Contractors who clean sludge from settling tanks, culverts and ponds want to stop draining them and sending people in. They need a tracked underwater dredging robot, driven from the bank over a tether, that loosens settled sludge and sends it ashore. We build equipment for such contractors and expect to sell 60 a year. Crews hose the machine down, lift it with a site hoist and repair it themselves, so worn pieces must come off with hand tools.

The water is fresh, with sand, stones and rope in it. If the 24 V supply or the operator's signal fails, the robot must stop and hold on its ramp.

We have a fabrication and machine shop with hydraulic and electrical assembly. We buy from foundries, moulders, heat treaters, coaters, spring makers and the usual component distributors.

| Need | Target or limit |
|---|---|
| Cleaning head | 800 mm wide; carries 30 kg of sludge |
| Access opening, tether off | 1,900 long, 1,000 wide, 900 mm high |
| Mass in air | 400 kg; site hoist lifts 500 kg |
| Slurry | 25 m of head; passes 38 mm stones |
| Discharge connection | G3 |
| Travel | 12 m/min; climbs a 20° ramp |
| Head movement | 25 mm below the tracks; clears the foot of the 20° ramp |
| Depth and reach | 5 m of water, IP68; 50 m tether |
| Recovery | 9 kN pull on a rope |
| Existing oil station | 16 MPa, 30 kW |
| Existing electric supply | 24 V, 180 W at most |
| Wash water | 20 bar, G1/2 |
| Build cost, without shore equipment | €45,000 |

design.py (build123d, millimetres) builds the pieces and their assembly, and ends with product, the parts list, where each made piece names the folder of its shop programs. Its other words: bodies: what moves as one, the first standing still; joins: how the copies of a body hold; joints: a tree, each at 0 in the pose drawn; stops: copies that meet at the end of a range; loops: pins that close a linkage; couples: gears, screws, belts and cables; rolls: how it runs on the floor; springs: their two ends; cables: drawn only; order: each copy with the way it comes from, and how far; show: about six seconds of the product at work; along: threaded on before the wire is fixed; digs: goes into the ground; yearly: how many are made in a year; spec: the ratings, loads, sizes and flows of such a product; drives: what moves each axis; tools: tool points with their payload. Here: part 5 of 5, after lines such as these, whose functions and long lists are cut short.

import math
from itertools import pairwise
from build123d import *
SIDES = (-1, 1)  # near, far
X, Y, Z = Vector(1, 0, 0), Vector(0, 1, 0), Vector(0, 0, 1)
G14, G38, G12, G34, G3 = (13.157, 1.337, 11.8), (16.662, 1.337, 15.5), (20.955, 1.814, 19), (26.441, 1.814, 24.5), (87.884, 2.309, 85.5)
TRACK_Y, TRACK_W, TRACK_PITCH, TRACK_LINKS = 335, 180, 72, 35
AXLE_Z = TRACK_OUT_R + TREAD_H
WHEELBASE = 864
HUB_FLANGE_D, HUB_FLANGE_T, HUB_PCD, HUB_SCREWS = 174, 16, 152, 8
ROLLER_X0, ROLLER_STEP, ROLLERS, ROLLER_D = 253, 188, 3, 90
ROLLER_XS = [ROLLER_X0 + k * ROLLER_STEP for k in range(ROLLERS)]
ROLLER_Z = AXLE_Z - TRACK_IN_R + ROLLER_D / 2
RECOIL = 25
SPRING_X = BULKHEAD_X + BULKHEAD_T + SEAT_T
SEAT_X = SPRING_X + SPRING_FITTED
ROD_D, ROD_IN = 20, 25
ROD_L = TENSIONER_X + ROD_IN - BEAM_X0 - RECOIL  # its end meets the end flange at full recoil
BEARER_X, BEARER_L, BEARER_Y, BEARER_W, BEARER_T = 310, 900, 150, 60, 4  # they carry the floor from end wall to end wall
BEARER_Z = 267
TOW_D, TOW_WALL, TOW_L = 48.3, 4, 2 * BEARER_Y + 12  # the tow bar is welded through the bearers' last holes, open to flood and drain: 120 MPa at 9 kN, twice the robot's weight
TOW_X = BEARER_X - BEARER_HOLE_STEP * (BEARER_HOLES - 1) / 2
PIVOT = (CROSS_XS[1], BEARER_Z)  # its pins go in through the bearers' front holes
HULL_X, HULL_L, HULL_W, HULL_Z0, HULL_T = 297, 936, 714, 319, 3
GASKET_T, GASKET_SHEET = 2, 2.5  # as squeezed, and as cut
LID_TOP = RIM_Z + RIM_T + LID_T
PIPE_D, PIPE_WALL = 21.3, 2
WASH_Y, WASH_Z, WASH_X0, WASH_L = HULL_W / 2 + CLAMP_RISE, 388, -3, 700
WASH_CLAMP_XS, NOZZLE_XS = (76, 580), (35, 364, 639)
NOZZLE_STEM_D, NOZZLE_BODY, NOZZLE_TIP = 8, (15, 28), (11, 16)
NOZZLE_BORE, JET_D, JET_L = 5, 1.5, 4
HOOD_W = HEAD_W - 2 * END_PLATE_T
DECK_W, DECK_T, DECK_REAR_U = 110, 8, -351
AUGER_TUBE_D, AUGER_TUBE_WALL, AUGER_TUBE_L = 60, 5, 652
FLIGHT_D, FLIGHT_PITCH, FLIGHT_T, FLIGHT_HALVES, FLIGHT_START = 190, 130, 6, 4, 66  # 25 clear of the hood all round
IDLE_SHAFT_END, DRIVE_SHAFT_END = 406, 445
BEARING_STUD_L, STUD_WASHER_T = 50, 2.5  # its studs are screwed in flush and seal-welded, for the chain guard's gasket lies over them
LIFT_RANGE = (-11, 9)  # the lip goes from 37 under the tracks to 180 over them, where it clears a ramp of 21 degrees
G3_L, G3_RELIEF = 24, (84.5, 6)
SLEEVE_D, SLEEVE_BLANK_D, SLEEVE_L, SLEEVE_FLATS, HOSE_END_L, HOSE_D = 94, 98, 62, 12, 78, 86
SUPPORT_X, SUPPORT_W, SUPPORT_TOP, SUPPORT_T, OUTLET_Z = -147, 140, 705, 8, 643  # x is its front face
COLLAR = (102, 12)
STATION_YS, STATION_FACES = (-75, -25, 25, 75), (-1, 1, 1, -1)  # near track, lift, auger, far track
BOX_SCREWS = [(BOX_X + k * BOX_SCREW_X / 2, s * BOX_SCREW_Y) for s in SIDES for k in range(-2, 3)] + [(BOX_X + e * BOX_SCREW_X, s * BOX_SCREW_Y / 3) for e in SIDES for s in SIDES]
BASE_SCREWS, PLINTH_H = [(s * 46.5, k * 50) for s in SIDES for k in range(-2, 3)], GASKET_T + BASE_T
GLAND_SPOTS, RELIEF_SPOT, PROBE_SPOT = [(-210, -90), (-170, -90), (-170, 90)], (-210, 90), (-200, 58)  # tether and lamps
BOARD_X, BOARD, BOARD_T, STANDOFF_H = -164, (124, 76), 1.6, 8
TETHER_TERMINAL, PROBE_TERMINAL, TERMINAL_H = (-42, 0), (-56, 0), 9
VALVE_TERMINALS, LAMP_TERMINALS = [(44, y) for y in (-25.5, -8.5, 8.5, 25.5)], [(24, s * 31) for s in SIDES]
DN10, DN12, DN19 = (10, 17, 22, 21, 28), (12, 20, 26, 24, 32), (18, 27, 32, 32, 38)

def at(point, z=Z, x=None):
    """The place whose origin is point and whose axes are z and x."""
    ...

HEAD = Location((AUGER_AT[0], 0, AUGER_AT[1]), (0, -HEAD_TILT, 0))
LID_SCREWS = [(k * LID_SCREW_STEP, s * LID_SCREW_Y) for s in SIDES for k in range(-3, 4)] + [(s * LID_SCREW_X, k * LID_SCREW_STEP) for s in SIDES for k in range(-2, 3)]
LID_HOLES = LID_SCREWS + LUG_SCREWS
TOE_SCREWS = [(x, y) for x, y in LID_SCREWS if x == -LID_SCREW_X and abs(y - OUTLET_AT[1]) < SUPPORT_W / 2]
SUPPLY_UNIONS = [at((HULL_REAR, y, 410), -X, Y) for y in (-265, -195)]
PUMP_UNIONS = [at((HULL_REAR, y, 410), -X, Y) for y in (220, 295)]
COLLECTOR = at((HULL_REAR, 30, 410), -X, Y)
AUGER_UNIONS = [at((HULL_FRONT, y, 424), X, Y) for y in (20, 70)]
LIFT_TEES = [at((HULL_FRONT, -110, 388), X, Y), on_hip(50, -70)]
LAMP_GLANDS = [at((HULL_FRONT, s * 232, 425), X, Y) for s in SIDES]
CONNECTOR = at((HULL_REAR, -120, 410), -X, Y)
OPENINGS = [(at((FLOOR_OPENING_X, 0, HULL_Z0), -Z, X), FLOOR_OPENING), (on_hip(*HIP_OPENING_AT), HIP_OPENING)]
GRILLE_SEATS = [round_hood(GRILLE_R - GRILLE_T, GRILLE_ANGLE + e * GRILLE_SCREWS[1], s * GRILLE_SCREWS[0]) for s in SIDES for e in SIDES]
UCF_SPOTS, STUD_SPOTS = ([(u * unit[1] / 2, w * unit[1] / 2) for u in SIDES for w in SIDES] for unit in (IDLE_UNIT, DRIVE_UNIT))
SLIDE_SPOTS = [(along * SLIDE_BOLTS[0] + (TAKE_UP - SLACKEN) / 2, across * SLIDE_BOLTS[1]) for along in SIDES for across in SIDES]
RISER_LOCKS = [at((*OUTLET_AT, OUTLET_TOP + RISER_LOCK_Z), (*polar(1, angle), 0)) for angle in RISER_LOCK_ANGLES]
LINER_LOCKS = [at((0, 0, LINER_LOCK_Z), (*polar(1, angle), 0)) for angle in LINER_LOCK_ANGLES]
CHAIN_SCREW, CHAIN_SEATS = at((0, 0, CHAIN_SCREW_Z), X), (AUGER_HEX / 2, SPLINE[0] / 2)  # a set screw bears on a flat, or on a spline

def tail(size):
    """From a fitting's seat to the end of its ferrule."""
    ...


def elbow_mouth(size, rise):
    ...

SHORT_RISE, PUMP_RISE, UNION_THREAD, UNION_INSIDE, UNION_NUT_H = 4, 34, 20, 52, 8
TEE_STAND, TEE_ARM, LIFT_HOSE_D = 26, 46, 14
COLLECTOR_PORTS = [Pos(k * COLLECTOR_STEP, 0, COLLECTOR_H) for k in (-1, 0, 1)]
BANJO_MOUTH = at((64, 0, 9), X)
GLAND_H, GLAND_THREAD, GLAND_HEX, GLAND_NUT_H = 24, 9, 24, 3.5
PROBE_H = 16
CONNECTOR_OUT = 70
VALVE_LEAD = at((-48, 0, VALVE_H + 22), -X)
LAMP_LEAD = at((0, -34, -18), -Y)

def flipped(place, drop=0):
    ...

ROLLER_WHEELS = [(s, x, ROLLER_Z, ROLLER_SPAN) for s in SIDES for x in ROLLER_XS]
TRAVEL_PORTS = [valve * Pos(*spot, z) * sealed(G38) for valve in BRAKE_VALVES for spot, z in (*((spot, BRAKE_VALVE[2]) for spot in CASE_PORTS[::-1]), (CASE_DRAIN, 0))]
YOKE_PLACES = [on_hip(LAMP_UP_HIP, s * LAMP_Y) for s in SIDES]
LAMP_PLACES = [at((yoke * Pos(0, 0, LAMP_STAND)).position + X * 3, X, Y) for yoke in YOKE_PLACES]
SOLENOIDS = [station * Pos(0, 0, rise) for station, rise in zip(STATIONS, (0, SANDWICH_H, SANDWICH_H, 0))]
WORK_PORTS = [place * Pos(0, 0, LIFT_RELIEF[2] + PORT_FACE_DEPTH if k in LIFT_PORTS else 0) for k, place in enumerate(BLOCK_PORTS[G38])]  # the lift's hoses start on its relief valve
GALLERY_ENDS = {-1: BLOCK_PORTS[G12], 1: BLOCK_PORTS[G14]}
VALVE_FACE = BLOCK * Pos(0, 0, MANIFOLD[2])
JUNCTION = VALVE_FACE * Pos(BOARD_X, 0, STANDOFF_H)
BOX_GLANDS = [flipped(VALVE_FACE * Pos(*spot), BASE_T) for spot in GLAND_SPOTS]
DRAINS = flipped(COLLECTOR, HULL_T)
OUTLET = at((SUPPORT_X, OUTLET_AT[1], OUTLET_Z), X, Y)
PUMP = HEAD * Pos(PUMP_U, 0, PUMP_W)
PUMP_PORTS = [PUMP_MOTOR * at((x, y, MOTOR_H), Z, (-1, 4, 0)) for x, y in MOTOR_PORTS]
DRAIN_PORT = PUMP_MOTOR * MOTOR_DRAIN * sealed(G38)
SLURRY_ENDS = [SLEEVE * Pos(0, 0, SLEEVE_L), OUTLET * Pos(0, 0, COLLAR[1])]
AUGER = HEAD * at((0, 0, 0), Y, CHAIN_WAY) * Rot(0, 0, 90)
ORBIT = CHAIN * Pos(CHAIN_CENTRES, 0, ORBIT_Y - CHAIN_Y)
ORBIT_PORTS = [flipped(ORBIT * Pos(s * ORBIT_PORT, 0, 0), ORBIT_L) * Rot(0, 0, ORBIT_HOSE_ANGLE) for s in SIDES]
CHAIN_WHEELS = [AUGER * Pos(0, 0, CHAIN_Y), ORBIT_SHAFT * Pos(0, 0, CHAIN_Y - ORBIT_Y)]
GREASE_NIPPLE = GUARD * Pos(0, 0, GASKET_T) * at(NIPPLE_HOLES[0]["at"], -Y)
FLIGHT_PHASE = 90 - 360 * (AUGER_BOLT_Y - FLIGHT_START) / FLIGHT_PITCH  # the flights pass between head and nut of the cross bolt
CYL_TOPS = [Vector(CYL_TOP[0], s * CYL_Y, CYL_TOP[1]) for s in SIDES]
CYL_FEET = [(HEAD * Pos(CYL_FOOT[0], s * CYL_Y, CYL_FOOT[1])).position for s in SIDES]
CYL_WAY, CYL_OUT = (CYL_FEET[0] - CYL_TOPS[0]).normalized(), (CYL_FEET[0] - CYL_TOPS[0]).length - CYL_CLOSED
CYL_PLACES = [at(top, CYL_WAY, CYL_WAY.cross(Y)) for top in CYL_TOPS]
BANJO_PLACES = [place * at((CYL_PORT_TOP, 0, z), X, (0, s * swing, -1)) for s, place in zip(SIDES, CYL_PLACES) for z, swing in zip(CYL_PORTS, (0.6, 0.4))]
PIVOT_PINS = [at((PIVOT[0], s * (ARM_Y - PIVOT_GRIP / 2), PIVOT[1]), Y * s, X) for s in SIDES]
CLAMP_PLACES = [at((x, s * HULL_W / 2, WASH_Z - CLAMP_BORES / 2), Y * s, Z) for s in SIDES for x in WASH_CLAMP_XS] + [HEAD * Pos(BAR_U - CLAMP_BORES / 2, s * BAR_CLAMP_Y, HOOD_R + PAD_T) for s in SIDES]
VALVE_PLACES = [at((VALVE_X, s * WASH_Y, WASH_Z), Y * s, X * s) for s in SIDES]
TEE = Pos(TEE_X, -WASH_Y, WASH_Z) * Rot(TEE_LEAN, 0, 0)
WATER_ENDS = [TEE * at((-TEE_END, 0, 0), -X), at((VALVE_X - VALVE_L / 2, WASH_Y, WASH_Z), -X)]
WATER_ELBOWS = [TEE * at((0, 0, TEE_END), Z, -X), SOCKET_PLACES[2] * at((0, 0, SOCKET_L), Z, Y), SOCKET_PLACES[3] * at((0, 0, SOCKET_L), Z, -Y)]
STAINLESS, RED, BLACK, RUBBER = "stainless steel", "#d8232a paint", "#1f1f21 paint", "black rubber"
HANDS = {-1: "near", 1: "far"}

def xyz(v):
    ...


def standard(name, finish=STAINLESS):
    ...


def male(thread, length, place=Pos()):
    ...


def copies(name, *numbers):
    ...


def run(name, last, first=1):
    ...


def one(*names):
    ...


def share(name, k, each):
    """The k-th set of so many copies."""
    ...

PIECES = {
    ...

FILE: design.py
    # Screws in tapped holes are set with medium thread locker, and the threads of water and slurry pipes with sealant; neither is listed as a join
    **{name: standard(size) for size, names in {
        "ISO4762 M5x50": ["Track valve screw"], "ISO4762 M5x90": ["Valve screw"], "ISO4762 M6x40": ["Counterbalance screw", "Lift relief screw"], "ISO4762 M6x20": ["Box screw"], "ISO4762 M6x25": ["Base screw"], "ISO4762 M8x20": ["Housing screw"], "ISO4762 M10x25": ["Pump motor screw"], "ISO4762 M10x30": ["Travel motor screw"],
        "ISO4762 M10x35": ["Sprocket screw"], "ISO4762 M12x25": ["Auger motor screw"], "ISO7380 M3x6": ["Board screw"], "ISO7380 M8x16": ["Lid screw"], "ISO7380 M8x20": ["Foot screw"], "ISO10642 M10x25": ["Fork screw"], "ISO10642 M8x20": ["Grille screw"],
        "ISO4017 M6x55": ["Guard bolt"], "ISO4017 M8x16": ["Lamp bolt", "Manifold bolt", "Pin bolt"], "ISO4017 M8x25": ["Lug bolt"], "ISO4017 M8x40": ["Clamp bolt"],
        "ISO4017 M10x25": ["Roller bolt", "Slide bolt", "Pump bolt", "Impeller bolt"], "ISO4017 M10x40": ["End plate bolt", "Anode bolt"], "ISO4017 M12x80": ["Auger bolt"], "ISO4026 M6x5": ["Bearing set screw"],
        "ISO4026 M8x8": ["Drive bearing set screw"], "ISO7089 M14": ["Stud washer"], "ISO7040 M14": ["Stud nut"], f"ROD M14x{BEARING_STUD_L}": ["Bearing stud"],
        "ISO4026 M8x12": ["Chain wheel set screw", "Riser set screw"], "ISO4026 M8x30": ["Wear plate set screw"], "ISO7089 M8": ["Manifold washer"], "ISO7089 M10": ["Bearing washer", "Slide washer"],
        "DIN1587 M8": ["Dome nut", "Grille nut"], "ISO7040 M10": ["End plate nut", "Anode nut"], "ISO7040 M12": ["Auger nut"], "ISO7040 M20": ["Stop nut", "Yoke nut"], f"ROD M{ROD_D}x{ROD_L}": ["Tension rod"]}.items() for name in names},
}
PIECES["Hose sleeve"]["threads"] = [male(G3, G3_L - G3_RELIEF[1], place * Pos(0, 0, -G3_RELIEF[1])) for place in (Pos(), flipped(Pos(0, 0, SLEEVE_L)))]
PIECES["Outlet nipple"]["threads"] = [male(G3, G3_L - G3_RELIEF[1], place * Pos(0, 0, -G3_RELIEF[1])) for place in (Pos(0, 0, 1 - SUPPORT_T), flipped(Pos(0, 0, COLLAR[1])))]

IDLER_BEARINGS = len(ROLLER_WHEELS)  # the idlers' bearings are numbered after the rollers'
HEAD_WELDMENT = one("Hood", "Lip bar", "End plate", "Motor plate", "Pump deck", "Throat floor") + run("Lift arm", 2) + run("Pivot boss", 2) + run("Throat side", 2) + run("Hood lug", 4) + run("Hood stay", 2) + run("Clamp pad", 2) + run("Grille nut", 4)
BODIES = {
    "frame": run("Cross member", 2),
    "head": HEAD_WELDMENT + run("Pivot bush", 2) + copies("Cylinder pin", 3, 4) + copies("Pin washer", 3, 4) + copies("Pin bolt", 3, 4) + copies("Clamp base", 5, 6) + copies("Clamp cap", 5, 6) + copies("Clamp bolt", 5, 6)
    + ["Spray bar-1", "Pipe socket-4", "Pipe plug-2", "Spray bar elbow-1"] + one("Flange bearing housing", "Drive bearing housing", "Grille") + run("Auger motor screw", 2)
    + [copy for name in ("Bearing washer", "End plate bolt", "End plate nut", "Bearing stud", "Stud washer", "Stud nut", "Grille screw") for copy in run(name, 4)]
    + run("Slide washer", 4) + run("Slide bolt", 4) + run("Guard post", 2) + run("Guard bolt", 2) + run("Auger hose elbow", 2) + ["Small hose end-15", "Small port seal-15"] + run("Pump bolt", 5) + run("Housing screw", 6)
    + run("Pump motor screw", 2) + run("Pump hose elbow", 2) + run("Spigot O-ring", 2) + run("Riser set screw", 3) + run("Wear plate set screw", 3)
    + one("Motor slide", "Auger motor case", "Roller chain", "Guard gasket", "Guard band", "Guard cover", "Grease nipple", "Pump casing", "Wear plate", "Pump gasket", "Bearing housing", "Face seal seat", "Oil plug", "Shaft seal",
          "Pump bearing outer ring", "Motor O-ring", "Eye bolt", "Bore circlip", "Pump motor case", "Riser", "Discharge elbow", "Hose sleeve", "Slurry hose end"),
    "auger": one("Auger tube", "Idle bush", "Idle shaft", "Drive shaft", "Auger chain wheel", "Chain wheel set screw") + run("Left flight", FLIGHT_HALVES) + run("Right flight", FLIGHT_HALVES)
    + run("Paddle", 2) + one("Auger bolt", "Auger nut", "Flange bearing ring", "Bearing set screw", "Drive bearing ring", "Drive bearing set screw"),
    "auger motor shaft": ["Auger motor shaft-1", "Motor chain wheel-1", "Chain wheel set screw-2"],
    "impeller": one("Pump shaft", "Impeller", "Impeller washer", "Impeller bolt", "Impeller key", "Face seal head", "Pump bearing inner ring", "Shaft circlip", "Pump motor shaft", "Pump motor key"),
}


def hinge(name, on, point, axis, **more):
    return {"name": name, "type": "hinge", "on": on, "moves": name, "at": xyz(point), "axis": xyz(axis), **more}


def welds(name, *others):
    return [[name, other, "weld"] for other in others]


PUMP_AXIS, HEAD_FORWARD = PUMP.z_axis.direction, HEAD.x_axis.direction
JOINTS = [
    {**hinge("lift", "frame", (PIVOT[0], 0, PIVOT[1]), -Y, range=list(LIFT_RANGE)), "moves": "head"},
    hinge("auger", "head", AUGER.position, Y),
    hinge("auger motor shaft", "head", ORBIT.position, Y),
    hinge("impeller", "head", PUMP.position, -PUMP_AXIS),
]
JOINS = [
    *welds("Hull pan-1", "Near hull side-1", "Far hull side-1", "Deck rim-1", "Hose support-1", *run("Cylinder bracket", 4), *(copy for name in ("Lamp yoke", "Hull bearer", "Bracket doubler", "Support gusset") for copy in run(name, 2))),
    *welds("Deck rim-1", "Near hull side-1", "Far hull side-1", *run("Dome nut", len(LID_HOLES))), *welds("Hose support-1", "Support foot-1", *run("Support gusset", 2)),
    *welds("Tow bar-1", *run("Hull bearer", 2)), *welds("Box flange-1", "Box cover-1", *run("Box end", 2)), *welds("Box cover-1", *run("Box end", 2)),
    *welds("Hood-1", *(copy for copy in HEAD_WELDMENT[1:] if "boss" not in copy)), *welds("Pump deck-1", "Throat floor-1", *run("Lift arm", 2), *run("Throat side", 2)), *welds("Throat floor-1", *run("Throat side", 2)),
    *welds("Spray bar-1", "Pipe socket-4", "Pipe plug-2"), *welds("Wash pipe-1", "Pipe plug-1"), *welds("Wash pipe-2", "Pipe socket-3"), *welds("Guard cover-1", "Guard band-1", *run("Guard post", 2)),
    *welds("Motor plate-1", *run("Bearing stud", 4)), *welds("Auger tube-1", "Idle bush-1", "Drive shaft-1", *run("Paddle", 2), *run("Left flight", FLIGHT_HALVES), *run("Right flight", FLIGHT_HALVES)),
    *[[copy, "Pump shaft-1", "press"] for copy in one("Pump bearing inner ring", "Face seal head")], *[[copy, "Bearing housing-1", "press"] for copy in one("Shaft seal", "Face seal seat")],
    ["Bore circlip-1", "Bearing housing-1", "snap"], ["Shaft circlip-1", "Pump shaft-1", "snap"],
    ["Transmitter base-1", "Lid-1", "rests"],
]
STOPS, LOOPS, SPRINGS = [], [], []
COUPLES = [{"follows": "auger motor shaft", "drive": "auger", "between": ["Motor chain wheel-1", "Auger chain wheel-1"], "belt": "Roller chain-1"}]

# Oil comes at a constant 16 MPa, by 50 m of DN19 hose that loses 0.5 to 0.8 MPa each way.
#   Tracks: 12 cm3 x 37 gives 900 N m; 9 L/min gives 15 m/min. A slope of 20 degrees asks 130 N m of each.
#     That traps 1.9 MPa between a motor and its counterbalance valve. The brake is fed from the valve's hose side, which the centred spool vents to tank.
#   Lift: at the 5 MPa of their relief valve two cylinders pull 4.9 kN on a lever of 210 to 242, for 1,030 to 1,190 N m before losses; head and sludge ask 640 N m.
#   Auger: 160 cm3 gives 300 N m at the 14 MPa of its relief valve; 35 L/min gives 200 rpm.
#   Case drains: pump and travel motors leak 7.4 L/min at most, into a DN19 hose of their own that loses 0.1 MPa.
# The 30 kW station gives 95 L/min in all, so pump and auger don't reach their top speeds together.
# While the pump runs, the shore control holds auger, tracks and lift together to 17 L/min.
# Balance, about the idlers at x 864. In air 455 kg act at x 557, and 1,370 N m hold the tail down. Under water the flooded robot displaces 88 L:
# 365 kg act at x 570, for 1,050 N m. In sludge of density 1.2, with 30 kg on the head, the weight acts at x 625, for 880 N m.
DRIVES = [
    {"joint": "lift", "by": ["Cylinder barrel-1", "Cylinder rod-1"], "rated": 810, "peak": 1190, "speed": 8, "brake": True},
    {"joint": "auger", "by": ["Auger motor case-1", "Auger motor shaft-1"], "rated": 250, "peak": 300, "speed": 1200},
    {"joint": "impeller", "by": ["Pump motor case-1", "Pump motor shaft-1"], "rated": 65, "peak": 73, "speed": 13500},
]
for k, s in enumerate(SIDES, 1):
    hand, y, idler_k = HANDS[s], s * TRACK_Y, IDLER_BEARINGS + k
    drive, fork, band, ram = f"{hand} sprocket", f"{hand} fork", f"Rubber track-{k}", f"{hand} cylinder"
    BODIES |= {
        drive: [f"Travel motor hub-{k}", f"Sprocket-{k}", *share("Sprocket screw", k, HUB_SCREWS)],
        fork: [*(f"{name}-{k}" for name in ("Fork yoke", "Yoke nut", "Tensioner barrel", "Tensioner ram", "Tension rod", "Stop nut", "Idler axle")),
               f"Spring seat-{k}", f"Spring pilot-{k}", *share("Fork arm", k, 2), *share("Fork screw", k, 2), *share("Wheel bearing inner ring", idler_k, 2), *share("Wheel spacer", idler_k, 2)],
        f"{hand} idler": [f"Idler-{k}", *share("Wheel bearing outer ring", idler_k, 2), *share("Wheel seal", idler_k, 2)],
        ram: [f"Cylinder barrel-{k}", *share("Banjo", k, 2)],
        f"{hand} rod": [f"Cylinder rod-{k}"],
        f"{hand} water valve": [f"Ball valve lever-{k}"],
    }
    JOINTS += [
        hinge(drive, "frame", (0, y, AXLE_Z), Y),
        {**hinge(fork, "frame", (WHEELBASE, y, AXLE_Z), X, range=[-RECOIL, 0]), "type": "slide"},
        hinge(f"{hand} idler", fork, (WHEELBASE, y, AXLE_Z), Y),
        hinge(ram, "frame", CYL_TOPS[k - 1], -Y),
        {**hinge(f"{hand} rod", ram, CYL_TOPS[k - 1], CYL_WAY), "type": "slide"},
        hinge(f"{hand} water valve", "frame", VALVE_PLACES[k - 1].position, Y * s, range=[0, 90], holds_by=[f"Ball valve lever-{k}", f"Ball valve body-{k}"]),
    ]
    STOPS += [{"joint": fork, "at": -RECOIL, "between": [f"Tension rod-{k}", f"End flange-{k}"]}, {"joint": fork, "at": 0, "between": [f"Stop nut-{k}", f"Spigot seat-{k}"]}]
    LOOPS.append({"between": [f"{hand} rod", "head"], "at": xyz(CYL_FEET[k - 1]), "axis": xyz(Y)})
    SPRINGS.append({"copy": f"Recoil spring-{k}", "from": ["frame", [SPRING_X, y, AXLE_Z]], "to": [fork, [SEAT_X, y, AXLE_Z]]})
    DRIVES.append({"joint": drive, "by": [f"Travel motor case-{k}", f"Travel motor hub-{k}"], "rated": 450, "peak": 900, "speed": 114, "brake": True})
    COUPLES.append({"follows": f"{hand} idler", "drive": drive, "between": [f"Idler-{k}", f"Sprocket-{k}"], "belt": band})
    for n, x in enumerate(ROLLER_XS, 1):
        wheel, number = f"{hand} roller {n}", (k - 1) * ROLLERS + n
        BODIES[wheel] = [f"Roller-{number}", *share("Wheel bearing outer ring", number, 2), *share("Wheel seal", number, 2)]
        JOINTS.append(hinge(wheel, "frame", (x, y, ROLLER_Z), Y))
        COUPLES.append({"follows": wheel, "drive": drive, "between": [f"Roller-{number}", f"Sprocket-{k}"], "belt": band})
    (rear, lower, upper), halves = share("Rail elbow", k, 3), (f"Right beam half-{k}", f"Left beam half-{k}")
    JOINS += [
        *[weld for n, half in enumerate(halves, 2 * k - 1) for weld in welds(half, f"End flange-{k}", f"Beam bulkhead-{k}", f"Beam tie-{k}", *share("Fork guide", n, 2))],
        *welds(*halves), *welds(halves[s < 0], *run("Cross member", 2)), *welds(f"End flange-{k}", f"Drive bracket-{k}"),
        *[weld for gusset_name in share("Bracket gusset", k, 2) for weld in welds(gusset_name, f"End flange-{k}", f"Drive bracket-{k}")], *welds(f"Spring seat-{k}", f"Spring pilot-{k}"),
        *welds(f"Hull bearer-{k}", *run("Cross member", 2)), *welds("Cross member-2", *share("Pivot lug", k, 2)), *welds(f"Fork yoke-{k}", *share("Fork arm", k, 2)),
        *welds(f"Side rail-{k}", rear, lower), *welds(f"Rail post-{k}", lower, upper), *welds("Cross rail-1", rear), *welds("Cross rail-2", upper),
        *welds(f"{hand.title()} hull side-1", rear, lower, f"Bracket doubler-{k}", *share("Clamp base", k, 2)), *welds(f"Wash pipe-{k}", f"Pipe socket-{k}", *share("Nozzle", k, 3)),
        *welds(f"Clamp pad-{k}", f"Clamp base-{k + 4}"), *welds(f"Lift arm-{k}", f"Pivot boss-{k}"), *welds(f"Hood stay-{k}", f"Lift arm-{k}", f"Hood lug-{k + 1}"), [f"Pivot bush-{k}", f"Pivot boss-{k}", "press"],
        *[[cap, f"Wash pipe-{k}", "clamp"] for cap in share("Clamp cap", k, 2)], [f"Clamp cap-{k + 4}", "Spray bar-1", "clamp"],
    ]
WHEEL_NAMES = run("Roller", len(ROLLER_WHEELS)) + run("Idler", 2)
JOINS += [[copy, wheel, "press"] for n, wheel in enumerate(WHEEL_NAMES, 1) for name in ("Wheel bearing outer ring", "Wheel seal") for copy in share(name, n, 2)]
JOINS += [[spacer, axle_name, "glue"] for n, axle_name in enumerate(run("Roller axle", len(ROLLER_WHEELS)) + run("Idler axle", 2), 1) for spacer in share("Wheel spacer", n, 2)]


# ---- Order of assembly

def put(names, way=None, travel=0, **more):
    return {"put": [names] if isinstance(names, str) else names, **({"from": xyz(way), "travel": travel} if way else {}), **more}


def group(name, steps, way=None, travel=0, **more):
    return [{"group": name, "steps": steps}, put(f"@{name}", way, travel, **more)]


def each(names, places, travel, sign=1):
    """Copies that go in along the z of their places; those of one direction share a step."""
    ways = {}
    for name, place in zip(names, places):
        ways.setdefault(tuple(xyz(place.z_axis.direction * sign)), []).append(name)
    return [put(alike, way, travel) for way, alike in ways.items()]


def led_in(names, *moves):
    """Copies that come by several moves, listed from their place outward."""
    return {**put(names), "path": [xyz(move) for move in moves]}


def through_hatch(names, places):
    """Nuts that go in through the hatch and onto fittings in the hull's walls."""
    inward = [place.z_axis.direction * -(UNION_INSIDE + UNION_NUT_H) for place in places]
    return [led_in(name, off, (HULL_X - (place.position + off).X, -place.position.Y, 0), Z * 300) for name, place, off in zip(names, places, inward)]


def both_ends(name, k, travel):
    return [put(copy, Y * s, travel) for s, copy in zip(SIDES, share(name, k, 2))]


def wheel_steps(n, axle_name):
    rings = zip(SIDES, share("Wheel bearing inner ring", n, 2), share("Wheel bearing outer ring", n, 2))
    return [put(WHEEL_NAMES[n - 1]), put(axle_name, Y, 150), *[put([inner, outer], Y * s, 40) for s, inner, outer in rings], *both_ends("Wheel spacer", n, 20), *both_ends("Wheel seal", n, 20)]


def beam_steps(k):
    right, left = ([put(f"{hand} beam half-{k}"), put(share("Fork guide", n, 2), Y * -s, 20)] for n, s, hand in ((2 * k - 1, -1, "Right"), (2 * k, 1, "Left")))
    return [*right, put([f"Beam bulkhead-{k}", f"Beam tie-{k}"], Y, 20), *group(f"left half {k}", left, Y, 80), put(f"End flange-{k}", -X, 30), put(f"Drive bracket-{k}", -X, 30),
            put(share("Bracket gusset", k, 2), Y * SIDES[k - 1] - X, 40)]


def track_steps(k, s):
    front = group(f"seat {k}", [put(f"Spring seat-{k}"), put(f"Spring pilot-{k}", -X, 20)], -X, 300)
    recoil = [put(f"Fork yoke-{k}"), *both_ends("Fork arm", k, 20), put([f"Tensioner barrel-{k}", f"Tensioner ram-{k}"], -X, 60), put(f"Yoke nut-{k}", X, 40), put(f"Tension rod-{k}", -X, 40),
              *front, put(f"Recoil spring-{k}", -X, 290), put(f"Spigot seat-{k}", -X, 60), put(f"Stop nut-{k}", -X, 60),  # a press holds the spring in while the stop nut goes on
              *group(f"idler {k}", wheel_steps(IDLER_BEARINGS + k, f"Idler axle-{k}"), X, 160), *both_ends("Fork screw", k, 40)]
    rollers = [step for n in range((k - 1) * ROLLERS + 1, k * ROLLERS + 1)
               for step in (*group(f"roller {n}", wheel_steps(n, f"Roller axle-{n}"), -Z, 90), put(share("Roller shim", n, 2), -Z, 50), *both_ends("Roller bolt", n, 35))]
    return [*group(f"recoil unit {k}", recoil, X, 800), *rollers,
            put([f"Travel motor case-{k}", f"Travel motor hub-{k}"], Y * s, 120), put(share("Travel motor screw", k, HUB_SCREWS), Y * -s, 110),
            put(f"Counterbalance valve-{k}", Y * -s, 20), put(share("Counterbalance screw", k, 4), Y * -s, 50), *[put(run(name, 3 * k + 8, 3 * k + 6), Y * -s, 25) for name in ("Small port seal", "Small hose end")],
            put(f"Sprocket-{k}", Y * s, 100), put(share("Sprocket screw", k, HUB_SCREWS), Y * s, 45),
            put(f"Rubber track-{k}", in_place="wound")]  # the endless track goes on with the sprocket in it, and is levered over the idler with the tensioner let off


def rail_steps(k):
    rear, lower, upper = share("Rail elbow", k, 3)
    return [put(f"Side rail-{k}"), put(rear, -X, 25), put(lower, X, 25), put(f"Rail post-{k}", Z, 25), put(upper, Z, 25)]


def wash_steps(k, s):
    pipe = [put(f"Wash pipe-{k}"), put(share("Nozzle", k, 3), -Z, 15), put(f"Pipe socket-{k}", -X, 20), put("Pipe plug-1" if s < 0 else "Pipe socket-3", X, 20), put(f"Hex nipple-{k}", -X, 25),
            put([f"Ball valve body-{k}", f"Ball valve lever-{k}"], -X, 25)]
    if s < 0:
        pipe += [put("Hex nipple-3", -X, 25), put("Water tee-1", -X, 25), put("Medium hose end-3", -X, 25), *each(["Water elbow-1"], WATER_ELBOWS, 25)]
    else:
        pipe += [put("Medium hose end-4", -X, 25), put("Water elbow-2", X, 25)]
    return [*group(f"wash pipe {k}", pipe, Y * s, 60), put(share("Clamp cap", k, 2), Y * s, 25), put(share("Clamp bolt", k, 2), Y * s, 50)]


def cylinder_pin_steps(*numbers):
    return [led_in(f"{name}-{n}", Y * off, (-60, 0, 80), Z * 200) for name, off in (("Cylinder pin", -50), ("Pin washer", 10), ("Pin bolt", 20)) for n in numbers]


def bearing_nut_steps(washer, nut, spots, inward):
    """Washers and nuts that come in by the hood's mouth, between a bearing and the end of the flights."""
    return [led_in(f"{name}-{n}", inward * off, HEAD_FORWARD * 260) for name, off in ((washer, 24), (nut, 21)) for n in range(1, len(spots) + 1)]


FRAME_STEPS = [
    *group("near beam", beam_steps(1)), put(run("Cross member", 2), Y, 30), *group("far beam", beam_steps(2), Y, 30), put(run("Hull bearer", 2), Z, 30), put("Tow bar-1", Y, TOW_L + 10), put(run("Pivot lug", 4), X + Z, 40),
]
HULL_STEPS = [
    put("Hull pan-1"), *both_ends("Bracket doubler", 1, 100), put("Near hull side-1", -Y, 120), put("Far hull side-1", Y, 120),
    *group("rim", [put("Deck rim-1"), put(run("Dome nut", len(LID_HOLES)), -Z, 20)], Z, 30),
    *group("rail", [*group("near rail", rail_steps(1)), put(run("Cross rail", 2), Y, 25), *group("far rail", rail_steps(2), Y, 25)], Z, 160),
    put("Hose support-1", Z - X, 30), put(run("Support gusset", 2), Z - X, 120), put("Support foot-1", X + Z, 30),
    put(run("Cylinder bracket", 4), X, 40), *each(run("Lamp yoke", 2), YOKE_PLACES, 30), *each(run("Clamp base", 4), CLAMP_PLACES, 30),
]
VALVE_BOX_STEPS = [
    put("Manifold-1"), put(run("Plug seal", 2), Y, 20), put(run("Gallery plug", 2), Y, 20), put("Lift relief valve-1", X, 20), put(run("Lift relief screw", 2), X, 50), *each(run("Small port seal", 8), WORK_PORTS, 20), *each(run("Small hose end", 8), WORK_PORTS, 20),
    put(run("Medium port seal", 2), -Y, 20), put(run("Medium hose end", 2), -Y, 20), put("Base gasket-1", Z, 30),
    *group("base", [put("Box base-1"), put(run("Cable gland", len(BOX_GLANDS)) + ["Box vent-1"], -Z, 20), put(run("Board standoff", 4) + ["Leak probe-1"], Z, 20), put("Junction board-1", Z, 20), put(run("Board screw", 4), Z, 20)], Z, 60),
    put(run("Base screw", len(BASE_SCREWS)), Z, 35), put(run("Track valve", 2) + one("Pilot check valve", "Cross relief valve"), Z, 20), put(one("Lift valve", "Auger valve"), Z, 20),
    put(run("Valve screw", 8) + run("Track valve screw", 8), Z, 100), put("Box gasket-1", Z, 130),
    *group("cover", [put("Box flange-1"), put("Box cover-1", Z, 20), put(run("Box end", 2), Z, 130)], Z, 130), put(run("Box screw", len(BOX_SCREWS)), Z, 30),
]
FITTING_STEPS = [
    *[put(f"{name} trim-1", place.z_axis.direction, 20) for name, (place, _) in zip(("Floor", "Slope"), OPENINGS)], put("Anode-1", -Z, 30), put("Anode bolt-1", -Z, 50), put("Anode nut-1", Z, 20),
    put(run("Small union", 2), X, 65), *each(run("Lift tee", 2), LIFT_TEES, 65), put("Tether connector-1", -X, 30), put(run("Large union", 2) + run("Supply union", 2), -X, 65), put(copies("Cable gland", 4, 5), X, 20),
    *through_hatch(run("Small union nut", 5) + run("Large union nut", 4) + run("Gland nut", 2) + ["Drain collector-1"], AUGER_UNIONS + LIFT_TEES + [CONNECTOR] + PUMP_UNIONS + SUPPLY_UNIONS + LAMP_GLANDS + [COLLECTOR]),
    put("Large union nut-5", -X, 60), *group("valve box", VALVE_BOX_STEPS, Z, 260), put(run("Manifold washer", 4), -Z, 25), put(run("Manifold bolt", 4), -Z, 25),
]
AUGER_STEPS = [
    put("Auger tube-1"), put(run("Paddle", 2)[0], (AUGER * Rot(0, 0, FLIGHT_PHASE)).x_axis.direction, 20), put("Paddle-2", -(AUGER * Rot(0, 0, FLIGHT_PHASE)).x_axis.direction, 20),
    *[put(f"{name}-{n}", Y * s, AUGER_TUBE_L / 2) for s, name in zip(SIDES, ("Left flight", "Right flight")) for n in range(1, FLIGHT_HALVES + 1)], put("Idle bush-1", -Y, 75), put("Drive shaft-1", Y, 75),
    put(one("Drive bearing housing", "Drive bearing ring"), Y, 120),
]
ROTOR_STEPS = [put("Pump shaft-1"), put(one("Pump bearing inner ring", "Pump bearing outer ring"), -PUMP_AXIS, 125), put("Shaft circlip-1", -PUMP_AXIS, 95)]
CARTRIDGE_STEPS = [
    put("Bearing housing-1"), put("Shaft seal-1", PUMP_AXIS, 60), *group("rotor", ROTOR_STEPS, PUMP_AXIS, 150), put("Bore circlip-1", PUMP_AXIS, 25), put(one("Face seal seat", "Face seal head"), -PUMP_AXIS, 70),
    put("Oil plug-1", Y, 40), put("Spigot O-ring-1", -PUMP_AXIS, 70), put("Impeller key-1", HEAD_FORWARD, 15),
]
PUMP_STEPS = [
    put("Pump casing-1"), *group("riser", [put("Riser-1"), put("Spigot O-ring-2", -PUMP_AXIS, 20)], PUMP_AXIS, 40), *each(run("Riser set screw", 3), [PUMP * place for place in RISER_LOCKS], 20),
    put("Eye bolt-1", PUMP_AXIS, 25), *group("cartridge", CARTRIDGE_STEPS, PUMP_AXIS, 80), put(run("Housing screw", 6), PUMP_AXIS, 90),
    put("Impeller-1", -PUMP_AXIS, 100), put("Impeller washer-1", -PUMP_AXIS, 60), put("Impeller bolt-1", -PUMP_AXIS, 80), put("Wear plate-1", -PUMP_AXIS, 40),
    *each(run("Wear plate set screw", 3), [PUMP * place for place in LINER_LOCKS], 40),
    *group("pump motor", [put(one("Pump motor case", "Pump motor shaft")), put("Pump motor key-1", HEAD_FORWARD, 15), put("Motor O-ring-1", -PUMP_AXIS, 50)], PUMP_AXIS, 60), put(run("Pump motor screw", 2), PUMP_AXIS, 30),
    put(run("Pump hose elbow", 2), PUMP_AXIS, 25), put("Small port seal-15", Y, 25), put("Small hose end-15", Y, 25),
    put("Discharge elbow-1", PUMP_AXIS, 40), put("Hose sleeve-1", -HEAD_FORWARD, 40), put("Slurry hose end-1", -HEAD_FORWARD, 40),
]
CROSS_BOLT, CYL_UP = AUGER.x_axis.direction, CYL_PLACES[0].x_axis.direction
AUGER_SHIFT = DRIVE_SHAFT_END - HOOD_W / 2 + 2  # the auger goes in so far to the near side, and then slides its shaft through the motor plate
HEAD_STEPS = [
    put("Hood-1"), *each(run("Grille nut", 4), [HEAD * seat for seat in GRILLE_SEATS], 20),
    put("Lip bar-1", HEAD_FORWARD, 70), put("End plate-1", -Y, 20), put("Motor plate-1", Y, 20), put("Throat floor-1", -HEAD_FORWARD, 60), put(run("Throat side", 2), -HEAD_FORWARD, 260), put("Pump deck-1", PUMP_AXIS - HEAD_FORWARD, 40),
    *both_ends("Lift arm", 1, 20), *both_ends("Pivot boss", 1, 40), *both_ends("Pivot bush", 1, 40), put(run("Hood lug", 4), PUMP_AXIS - HEAD_FORWARD, 30), put(run("Hood stay", 2), PUMP_AXIS, 70), put(run("Clamp pad", 2), PUMP_AXIS, 20),
    put(copies("Clamp base", 5, 6), PUMP_AXIS, 20), put(run("Bearing stud", 4), Y, 60),
    put("Grille-1", HEAD_FORWARD, 240), *each(run("Grille screw", 4), [HEAD * seat for seat in GRILLE_SEATS], 30, -1),
    {"group": "auger", "steps": AUGER_STEPS}, led_in("@auger", Y * -AUGER_SHIFT, HEAD_FORWARD * 240), *bearing_nut_steps("Stud washer", "Stud nut", STUD_SPOTS, -Y),
    led_in(one("Flange bearing housing", "Flange bearing ring"), Y * 5, HEAD_FORWARD * 200), put(run("End plate bolt", 4), -Y, 50), *bearing_nut_steps("Bearing washer", "End plate nut", UCF_SPOTS, Y),
    put("Idle shaft-1", -Y, 180), put("Auger bolt-1", CROSS_BOLT, 100), led_in("Auger nut-1", CROSS_BOLT * -25, PUMP_AXIS * 70, HEAD_FORWARD * 260),
    put(one("Bearing set screw", "Drive bearing set screw"), HEAD_FORWARD, 15),
    *[step for k in (1, 2) for step in group(f"cylinder {k}", [put([f"Cylinder barrel-{k}", f"Cylinder rod-{k}"]), put(share("Banjo", k, 2), CYL_UP, 20)], CYL_UP, 80)], *cylinder_pin_steps(3, 4),
    led_in("Motor slide-1", Y * -15, PUMP_AXIS * 200),
    *[led_in(f"Slide {name}-{n}", Y * -28, (ORBIT * Pos(0, 2 * across)).position - ORBIT.position) for name in ("washer", "bolt") for n, (_, across) in enumerate(SLIDE_SPOTS, 1)],
    put(one("Auger motor case", "Auger motor shaft"), -Y, 75), put(run("Auger motor screw", 2), -Y, 35), put(run("Auger hose elbow", 2), -Y, 25),
    put("Guard gasket-1", Y, 60), put(one("Auger chain wheel", "Motor chain wheel"), Y, 45),
    *each(run("Chain wheel set screw", 2), [place * CHAIN_SCREW for place in CHAIN_WHEELS], 35), put("Roller chain-1", in_place="wound"),
    *group("guard", [put("Guard cover-1"), put(["Guard band-1", *run("Guard post", 2)], -Y, 20), put("Grease nipple-1", GREASE_NIPPLE.z_axis.direction, 15)], Y, 60), put(run("Guard bolt", 2), Y, 65),
    put("Pump gasket-1", PUMP_AXIS, 20), *group("pump", PUMP_STEPS, PUMP_AXIS, 60), put(run("Pump bolt", 5), -PUMP_AXIS, 30),
    *group("spray bar", [put("Spray bar-1"), put("Pipe plug-2", -Y, 15), put("Pipe socket-4", Y, 20), put("Spray bar elbow-1", Y, 25)], PUMP_AXIS, 30),
    put(copies("Clamp cap", 5, 6), PUMP_AXIS, 25), put(copies("Clamp bolt", 5, 6), PUMP_AXIS, 50),
]
ORDER = [
    *FRAME_STEPS, *group("hull", HULL_STEPS, Z, 120), *[step for k, s in enumerate(SIDES, 1) for step in track_steps(k, s)],
    *FITTING_STEPS, *[step for k, s in enumerate(SIDES, 1) for step in wash_steps(k, s)],
    *group("head", HEAD_STEPS, X, 300), *[led_in(f"Pivot pin-{k}", Y * -s * BEARER_Y, X * -120, Z * -200) for k, s in enumerate(SIDES, 1)],
    *each(copies("Pin washer", 5, 6), PIVOT_PINS, 10), *each(copies("Pin bolt", 5, 6), PIVOT_PINS, 20),
    *cylinder_pin_steps(1, 2),
    *[put([f"Lamp housing-{k}", f"Lamp glass-{k}"], Z, 120) for k in (1, 2)], put(copies("Lamp bolt", 1, 3), -Y, 25), put(copies("Lamp bolt", 2, 4), Y, 25),
    led_in("Lid-1", X * 45, Z * 50), put(run("Lid screw", len(LID_SCREWS) - len(TOE_SCREWS)) + run("Foot screw", len(TOE_SCREWS)), Z, 25), put(run("Lifting lug", 4), Z, 20), put(run("Lug bolt", 8), Z, 60),
    put("Outlet nipple-1", X, 50), put("Cam coupling-1", -X, 40), put("Slurry hose end-2", X, 40),
    put(one("Transmitter base", "Transmitter case", "Transmitter guard", "Transmitter button") + run("Transmitter grip", 2), Z, 30),
]


# ---- Hoses and cables

def mouth(body, place, out=0, way=1):
    """A station so far along z from a place; the line runs along z, or against it."""
    return [body, xyz((place * Pos(0, 0, out)).position), xyz(place.z_axis.direction * way)]


def line(d, finish, *stations):
    """Stations are mouths, or points on the way as (body, x, y, z)."""
    points = [Vector(s[1]) if len(s) == 3 else Vector(s[1:]) for s in stations]
    through = [s if len(s) == 3 else [s[0], xyz(p), xyz(((p - points[k - 1]).normalized() + (points[k + 1] - p).normalized()).normalized())] for k, (s, p) in enumerate(zip(stations, points))]
    return {"d": d, "finish": finish, "through": through}


def inside(place):
    return mouth("frame", place, -UNION_INSIDE)


def oil_hose(size, start, *stations):
    return line(size[1], RUBBER, start, *stations)


def leaving(place, size, body="frame"):
    return mouth(body, place, tail(size))


def entering(place, size, body="frame"):
    return mouth(body, place, tail(size), -1)


def trailing(y, z):
    """Where a line of the tether leaves for the shore."""
    return [F, [TETHER_END, y, z], [-1, 0, 0.15]]


def terminal(spot, way):
    return [F, xyz((JUNCTION * Pos(*spot, BOARD_T + TERMINAL_H)).position), xyz(way)]


def gland_stations(place, way=1):
    return [mouth(F, place, out, way) for out in (-GLAND_THREAD - 2, GLAND_H)[::way]]


def far(*stations):
    """Points on the way, mirrored to the far side."""
    return [(body, x, -y, z) for body, x, y, z in stations]


F, H, TETHER_END = "frame", "head", -520
LIFT_MOUTHS = [[place * at((0, 0, TEE_STAND), X * s) for s in SIDES] for place in LIFT_TEES]
TOW_LOOP_R, QUICK_COUPLING = TOW_D / 2 + 7, at((-299, -390, 508), (-66, 10, 43))
SLACK_COIL, SLACK_COIL_R = Vector(-224, -115, 528), 56

# Oil hoses are of the compact kind, ISO 18752 for 21 MPa, that bends on 50 (DN6), 65 (DN10), 90 (DN12) and 120 (DN19).
# The pump's hoses run in one piece from the rear wall, and slide through the slope's opening as the head moves. Each hose to the head is longer than the lowest position asks.
TRAVEL_WAYS = [[(F, 145, -53, 350), (F, 29, -17, 241), (F, -11, -43, 165)], [(F, 167, -43, 323), (F, 56, -15, 211), (F, 29, -50, 155)]]
DRAIN_WAYS = [[(F, 10, -64, 223), (F, -1, -11, 366)], [(F, 11, 65, 224), (F, -3, 31, 367)], [(H, 937, 164, 511), (H, 875, 186, 507), (F, 709, 119, 495), (F, 476, 133, 491), (F, 161, 126, 478)]]
SUPPLY_WAYS = [[(F, 359, -287, 367), (F, 252, -334, 364)], [(F, 317, -268, 369), (F, 229, -307, 369)]]
FRONT_WAYS = [[F, [612, -48, 407], [1, -0.5, 0.44]], [F, [621, -67, 368], [1, -1.25, 0.57]], (F, 529, 24, 391), (F, 533, 26, 355)]
PUMP_WAYS = [[(F, 488, 149, 386), (F, 655, 145, 441), (H, 846, 157, 610)], [(F, 515, 192, 410), (F, 676, 183, 463), (H, 878, 185, 616)]]
AUGER_WAYS = [[(F, 867, 31, 432), (H, 981, 157, 496)], [(F, 856, 77, 429), (H, 983, 173, 477)]]
LIFT_WAYS = [[[(F, 799, -196, 401), (F, 858, -248, 473)], [(F, 794, 128, 418), (F, 843, 225, 475)]],
             [[(F, 783, -172, 523), (F, 886, -197, 529), (F, 946, -239, 475)], [(F, 775, 102, 499), (F, 861, 207, 469)]]]
LAMP_WAY = [(F, 238, -109, 352), (F, 400, -198, 342), (F, 604, -231, 405), (F, 815, -248, 443)]  # its last point lies outside the hull

# Electrics. One rail: 24 V from the shore cabinet, fused there at 10 A, by 50 m of cable of 16 x 1.5 mm2, the tether connector and J1 of the junction board.
# Each of the eight valve coils (12 V, 1.5 A; two tracks, lift, auger, both ways) has a current-controlled low-side driver ashore, a core of its own
# and a freewheel diode on the board; J2 to J5 lead to the valves. The two lamps (18 W each) hang on J6 and J7, each behind a resettable 1.5 A fuse
# whose pilot LED is read with the box open. Four coils and both lamps draw 7.5 A at most. The cable then leaves 20.9 V for a coil, which asks 15.8 when it is hot.
# The stop buttons on cabinet and transmitter drop the oil pump's contactor and the 24 V: the valves centre, the travel hoses vent and the brakes close.
# The slurry pump has an oil circuit of its own, switched ashore. There are no encoders or limit switches.
CABLES = [
    # The slurry hose is 980 long, between ends that stand 959 apart with the head down and 838 with it up, when it bends on 200.
    # So its braid covers a corrugated rubber hose that bends on 160, and bears sand better than metal
    line(HOSE_D, "#b9b7b0 stainless steel", mouth(F, SLURRY_ENDS[1], HOSE_END_L), [F, [85, -131, 645], [1, -0.45, -0.06]], [F, [397, -277, 636], [1, 0, 0]], [F, [615, -184, 621], [1, 0.86, 0.05]],
         mouth(H, SLURRY_ENDS[0], HOSE_END_L, -1)),

    # from the manifold
    *[oil_hose(DN10, leaving(WORK_PORTS[port], DN10), *way, entering(TRAVEL_PORTS[end], DN10)) for port, end, way in zip((0, 1, 6, 7), (0, 1, 4, 3), TRAVEL_WAYS + [far(*way) for way in TRAVEL_WAYS])],
    *[oil_hose(DN10, leaving(port, DN10), way, inside(union)) for port, way, union in zip(WORK_PORTS[2:6], FRONT_WAYS, LIFT_TEES[::-1] + AUGER_UNIONS)],
    *[oil_hose(DN12, leaving(port, DN12), *way, inside(union)) for port, way, union in zip(GALLERY_ENDS[-1], SUPPLY_WAYS, SUPPLY_UNIONS)],

    # to the cylinders, auger and pump, and the three case drains
    *[line(LIFT_HOSE_D, RUBBER, mouth(F, LIFT_MOUTHS[n][k], TEE_ARM), *LIFT_WAYS[n][k], mouth(f"{HANDS[s]} cylinder", BANJO_PLACES[2 * k + n] * BANJO_MOUTH, 0, -1)) for k, s in enumerate(SIDES) for n in (0, 1)],
    *[oil_hose(DN10, leaving(union, DN10), *way, mouth(H, port * elbow_mouth(DN10, SHORT_RISE), 0, -1)) for union, way, port in zip(AUGER_UNIONS, AUGER_WAYS, ORBIT_PORTS[::-1])],

    *[oil_hose(DN19, mouth(F, union, -UNION_INSIDE, -1), *way, mouth(H, port * elbow_mouth(DN19, PUMP_RISE), 0, -1)) for union, way, port in zip(PUMP_UNIONS, PUMP_WAYS, PUMP_PORTS)],
    *[oil_hose(DN10, leaving(port, DN10, body), *way, entering(DRAINS * end, DN10)) for body, port, way, end in zip((F, F, H), (*TRAVEL_PORTS[2::3], DRAIN_PORT), DRAIN_WAYS, COLLECTOR_PORTS)],

    # wash water
    line(DN12[1], RUBBER, leaving(WATER_ENDS[0], DN12), [F, [-350, -280, 372], [0, 1, -0.2]], [F, [-330, 250, 350], [0, 1, 0.2]], entering(WATER_ENDS[1], DN12)),
    line(DN12[1], RUBBER, mouth(F, WATER_ELBOWS[1] * elbow_mouth(DN12, SHORT_RISE)), (F, 819, 380, 563), [H, [1042, 385, 712], [1, 0, 0]], mouth(H, WATER_ELBOWS[2] * elbow_mouth(DN12, SHORT_RISE), 0, -1)),

    # The tether, cut short. Its lines are tied with slack to a wire rope, which takes all the pull and hauls the robot out
    line(8, STAINLESS, [F, [TOW_X - 130, 0, BEARER_Z + TOW_LOOP_R], [1, 0, -0.3]], *[[F, xyz(Vector(TOW_X, 0, BEARER_Z) + out * TOW_LOOP_R), xyz(out.cross(Y))] for out in (-Z, X, Z)], trailing(0, 320)),
    *[oil_hose(DN19, start, trailing(start[1][1] * 0.85, 420)) for start in (mouth(F, COLLECTOR, UNION_INSIDE - HULL_T), *(leaving(union, DN19) for union in SUPPLY_UNIONS + PUMP_UNIONS))],
    line(14, RUBBER, mouth(F, CONNECTOR, CONNECTOR_OUT), [F, [-298, -120, 467], [0, 0, 1]],  # its slack lies in a coil on the rear rail
         *[[F, xyz(SLACK_COIL + out * SLACK_COIL_R + Y * 9 * k), xyz(Y.cross(out))] for k, out in enumerate((Z, X, -Z))], trailing(-190, 490)),
    line(DN12[1], RUBBER, mouth(F, WATER_ELBOWS[0] * elbow_mouth(DN12, SHORT_RISE)), mouth(F, QUICK_COUPLING)),
    *[line(d, finish, mouth(F, QUICK_COUPLING, start), mouth(F, QUICK_COUPLING, end)) for d, finish, start, end in ((26, "brass", 0, 20), (34, STAINLESS, 20, 80), (DN12[1] + 4, RUBBER, 80, 200))],
    line(26, "black fabric", [F, [250, -60, LID_TOP + 14], [-1, 0.3, 0]], (F, 165, -10, LID_TOP + 14), [F, [150, 30, LID_TOP + 14], [0.5, 1, 0]], [F, [245, 10, LID_TOP + 14], [1, -0.3, 0]]),

    # 24 V
    line(13, "grey plastic", mouth(F, CONNECTOR, -UNION_THREAD, -1), (F, 19, -109, 343), (F, 140, -90, 351), *gland_stations(BOX_GLANDS[0], -1), (F, 172, -49, 503), terminal(TETHER_TERMINAL, -Z)),
    *[line(6, "black plastic", terminal(spot, Z), (F, 274, (spot[1] + y) / 2, z), mouth(F, valve * VALVE_LEAD, 0, -1))
      for spot, y, z, valve in zip(VALVE_TERMINALS, STATION_YS, (502, 525, 525, 502), SOLENOIDS)],
    *[line(7, "black plastic", terminal(spot, Z), (F, 223, s * 62, 489), *gland_stations(BOX_GLANDS[k + 1]), *way[:-1], *gland_stations(LAMP_GLANDS[k]), way[-1], mouth(F, LAMP_PLACES[k] * LAMP_LEAD, 6, -1))
      for k, (s, spot, way) in enumerate(zip(SIDES, LAMP_TERMINALS, (LAMP_WAY, far(*LAMP_WAY))))],
    line(3, "black plastic", terminal(PROBE_TERMINAL, Z), (F, 170, 28, 488), mouth(F, VALVE_FACE * Pos(*PROBE_SPOT), PROBE_H, -1)),
]

product = {
    "name": "Tracked underwater dredging robot",
    "yearly": 60,
    "pieces": PIECES,
    "bodies": BODIES,
    "joins": JOINS,
    "joints": JOINTS,
    "stops": STOPS,
    "loops": LOOPS,
    "couples": COUPLES,
    "springs": SPRINGS,
    "drives": DRIVES,
    "rolls": {"along": [1, 0, 0], "wheels": [[f"{HANDS[s]} sprocket", f"Sprocket-{k}"] for k, s in enumerate(SIDES, 1)]},
    "tools": [{"on": "Hood-1", "at": xyz(HEAD.position), "payload_kg": 30}],
    "digs": HEAD_WELDMENT + BODIES["auger"],
    "cables": CABLES,
    "order": ORDER,
    "show": [
        {"light": True, "seconds": 0.5},
        {"move": {"lift": LIFT_RANGE[1], "near water valve": 90, "far water valve": 90}, "seconds": 1},
        {"move": {"lift": -7, "auger": 360, "impeller": 1080}, "seconds": 1.2},
        {"move": {"roll": 500, "auger": 1800, "impeller": 5400}, "seconds": 3, "steady": True},
    ],
    "spec": {
        "size": [1600, 850, 700], "grams": 400000, "volts": 24, "watts": 180, "ip": 68,
        "mates": [["Outlet nipple-1", "G3"], ["Pipe socket-1", "G1/2"]],
        "loads": [
            {"joint": "auger", "newton_metres": 300}, {"joint": "impeller", "newton_metres": 73}, {"in": "Manifold-1", "bar": 160}, {"in": "Pump casing-1", "bar": 2.5},
            {"joint": "lift", "newton_metres": 1190},  # at this the lift's relief valve opens; the robot tips over its idlers at 1,600 in sludge and 2,500 in air
            {"on": "Hose support-1", "newtons": 2900, "way": [-1, 0, 0], "at": xyz(OUTLET.position)},  # at this drag of the hose the tracks slip
            {"on": "Tow bar-1", "newtons": 9000, "way": [-1, 0, 0]},
            # The front lugs bear nine tenths of the weight: 90 MPa in lug and floor and 100 in the rim, with the hull's seams welded all along
            *[{"on": lug_name, "newtons": load, "way": [0, 0, 1]} for lug_name, load in zip(run("Lifting lug", 4), (1100, 1100, 2000, 2000))],
        ],
        "flows": [
            {"of": "slurry", "bar": 2.5, "in": xyz((PUMP * Pos(0, 0, -GASKET_T - DECK_T / 4)).position), "out": xyz((SLURRY_ENDS[0] * Pos(0, 0, HOSE_END_L - 8)).position), "bore": 38},
            {"of": "water", "bar": 20, "in": xyz(TEE.position), "out": [NOZZLE_XS[0], -WASH_Y, WASH_Z - PIPE_D / 2 - NOZZLE_BODY[1]],
             "open": {"near water valve": 90}, "shut": {"near water valve": 0}, "bore": JET_D},
        ],
    },
}
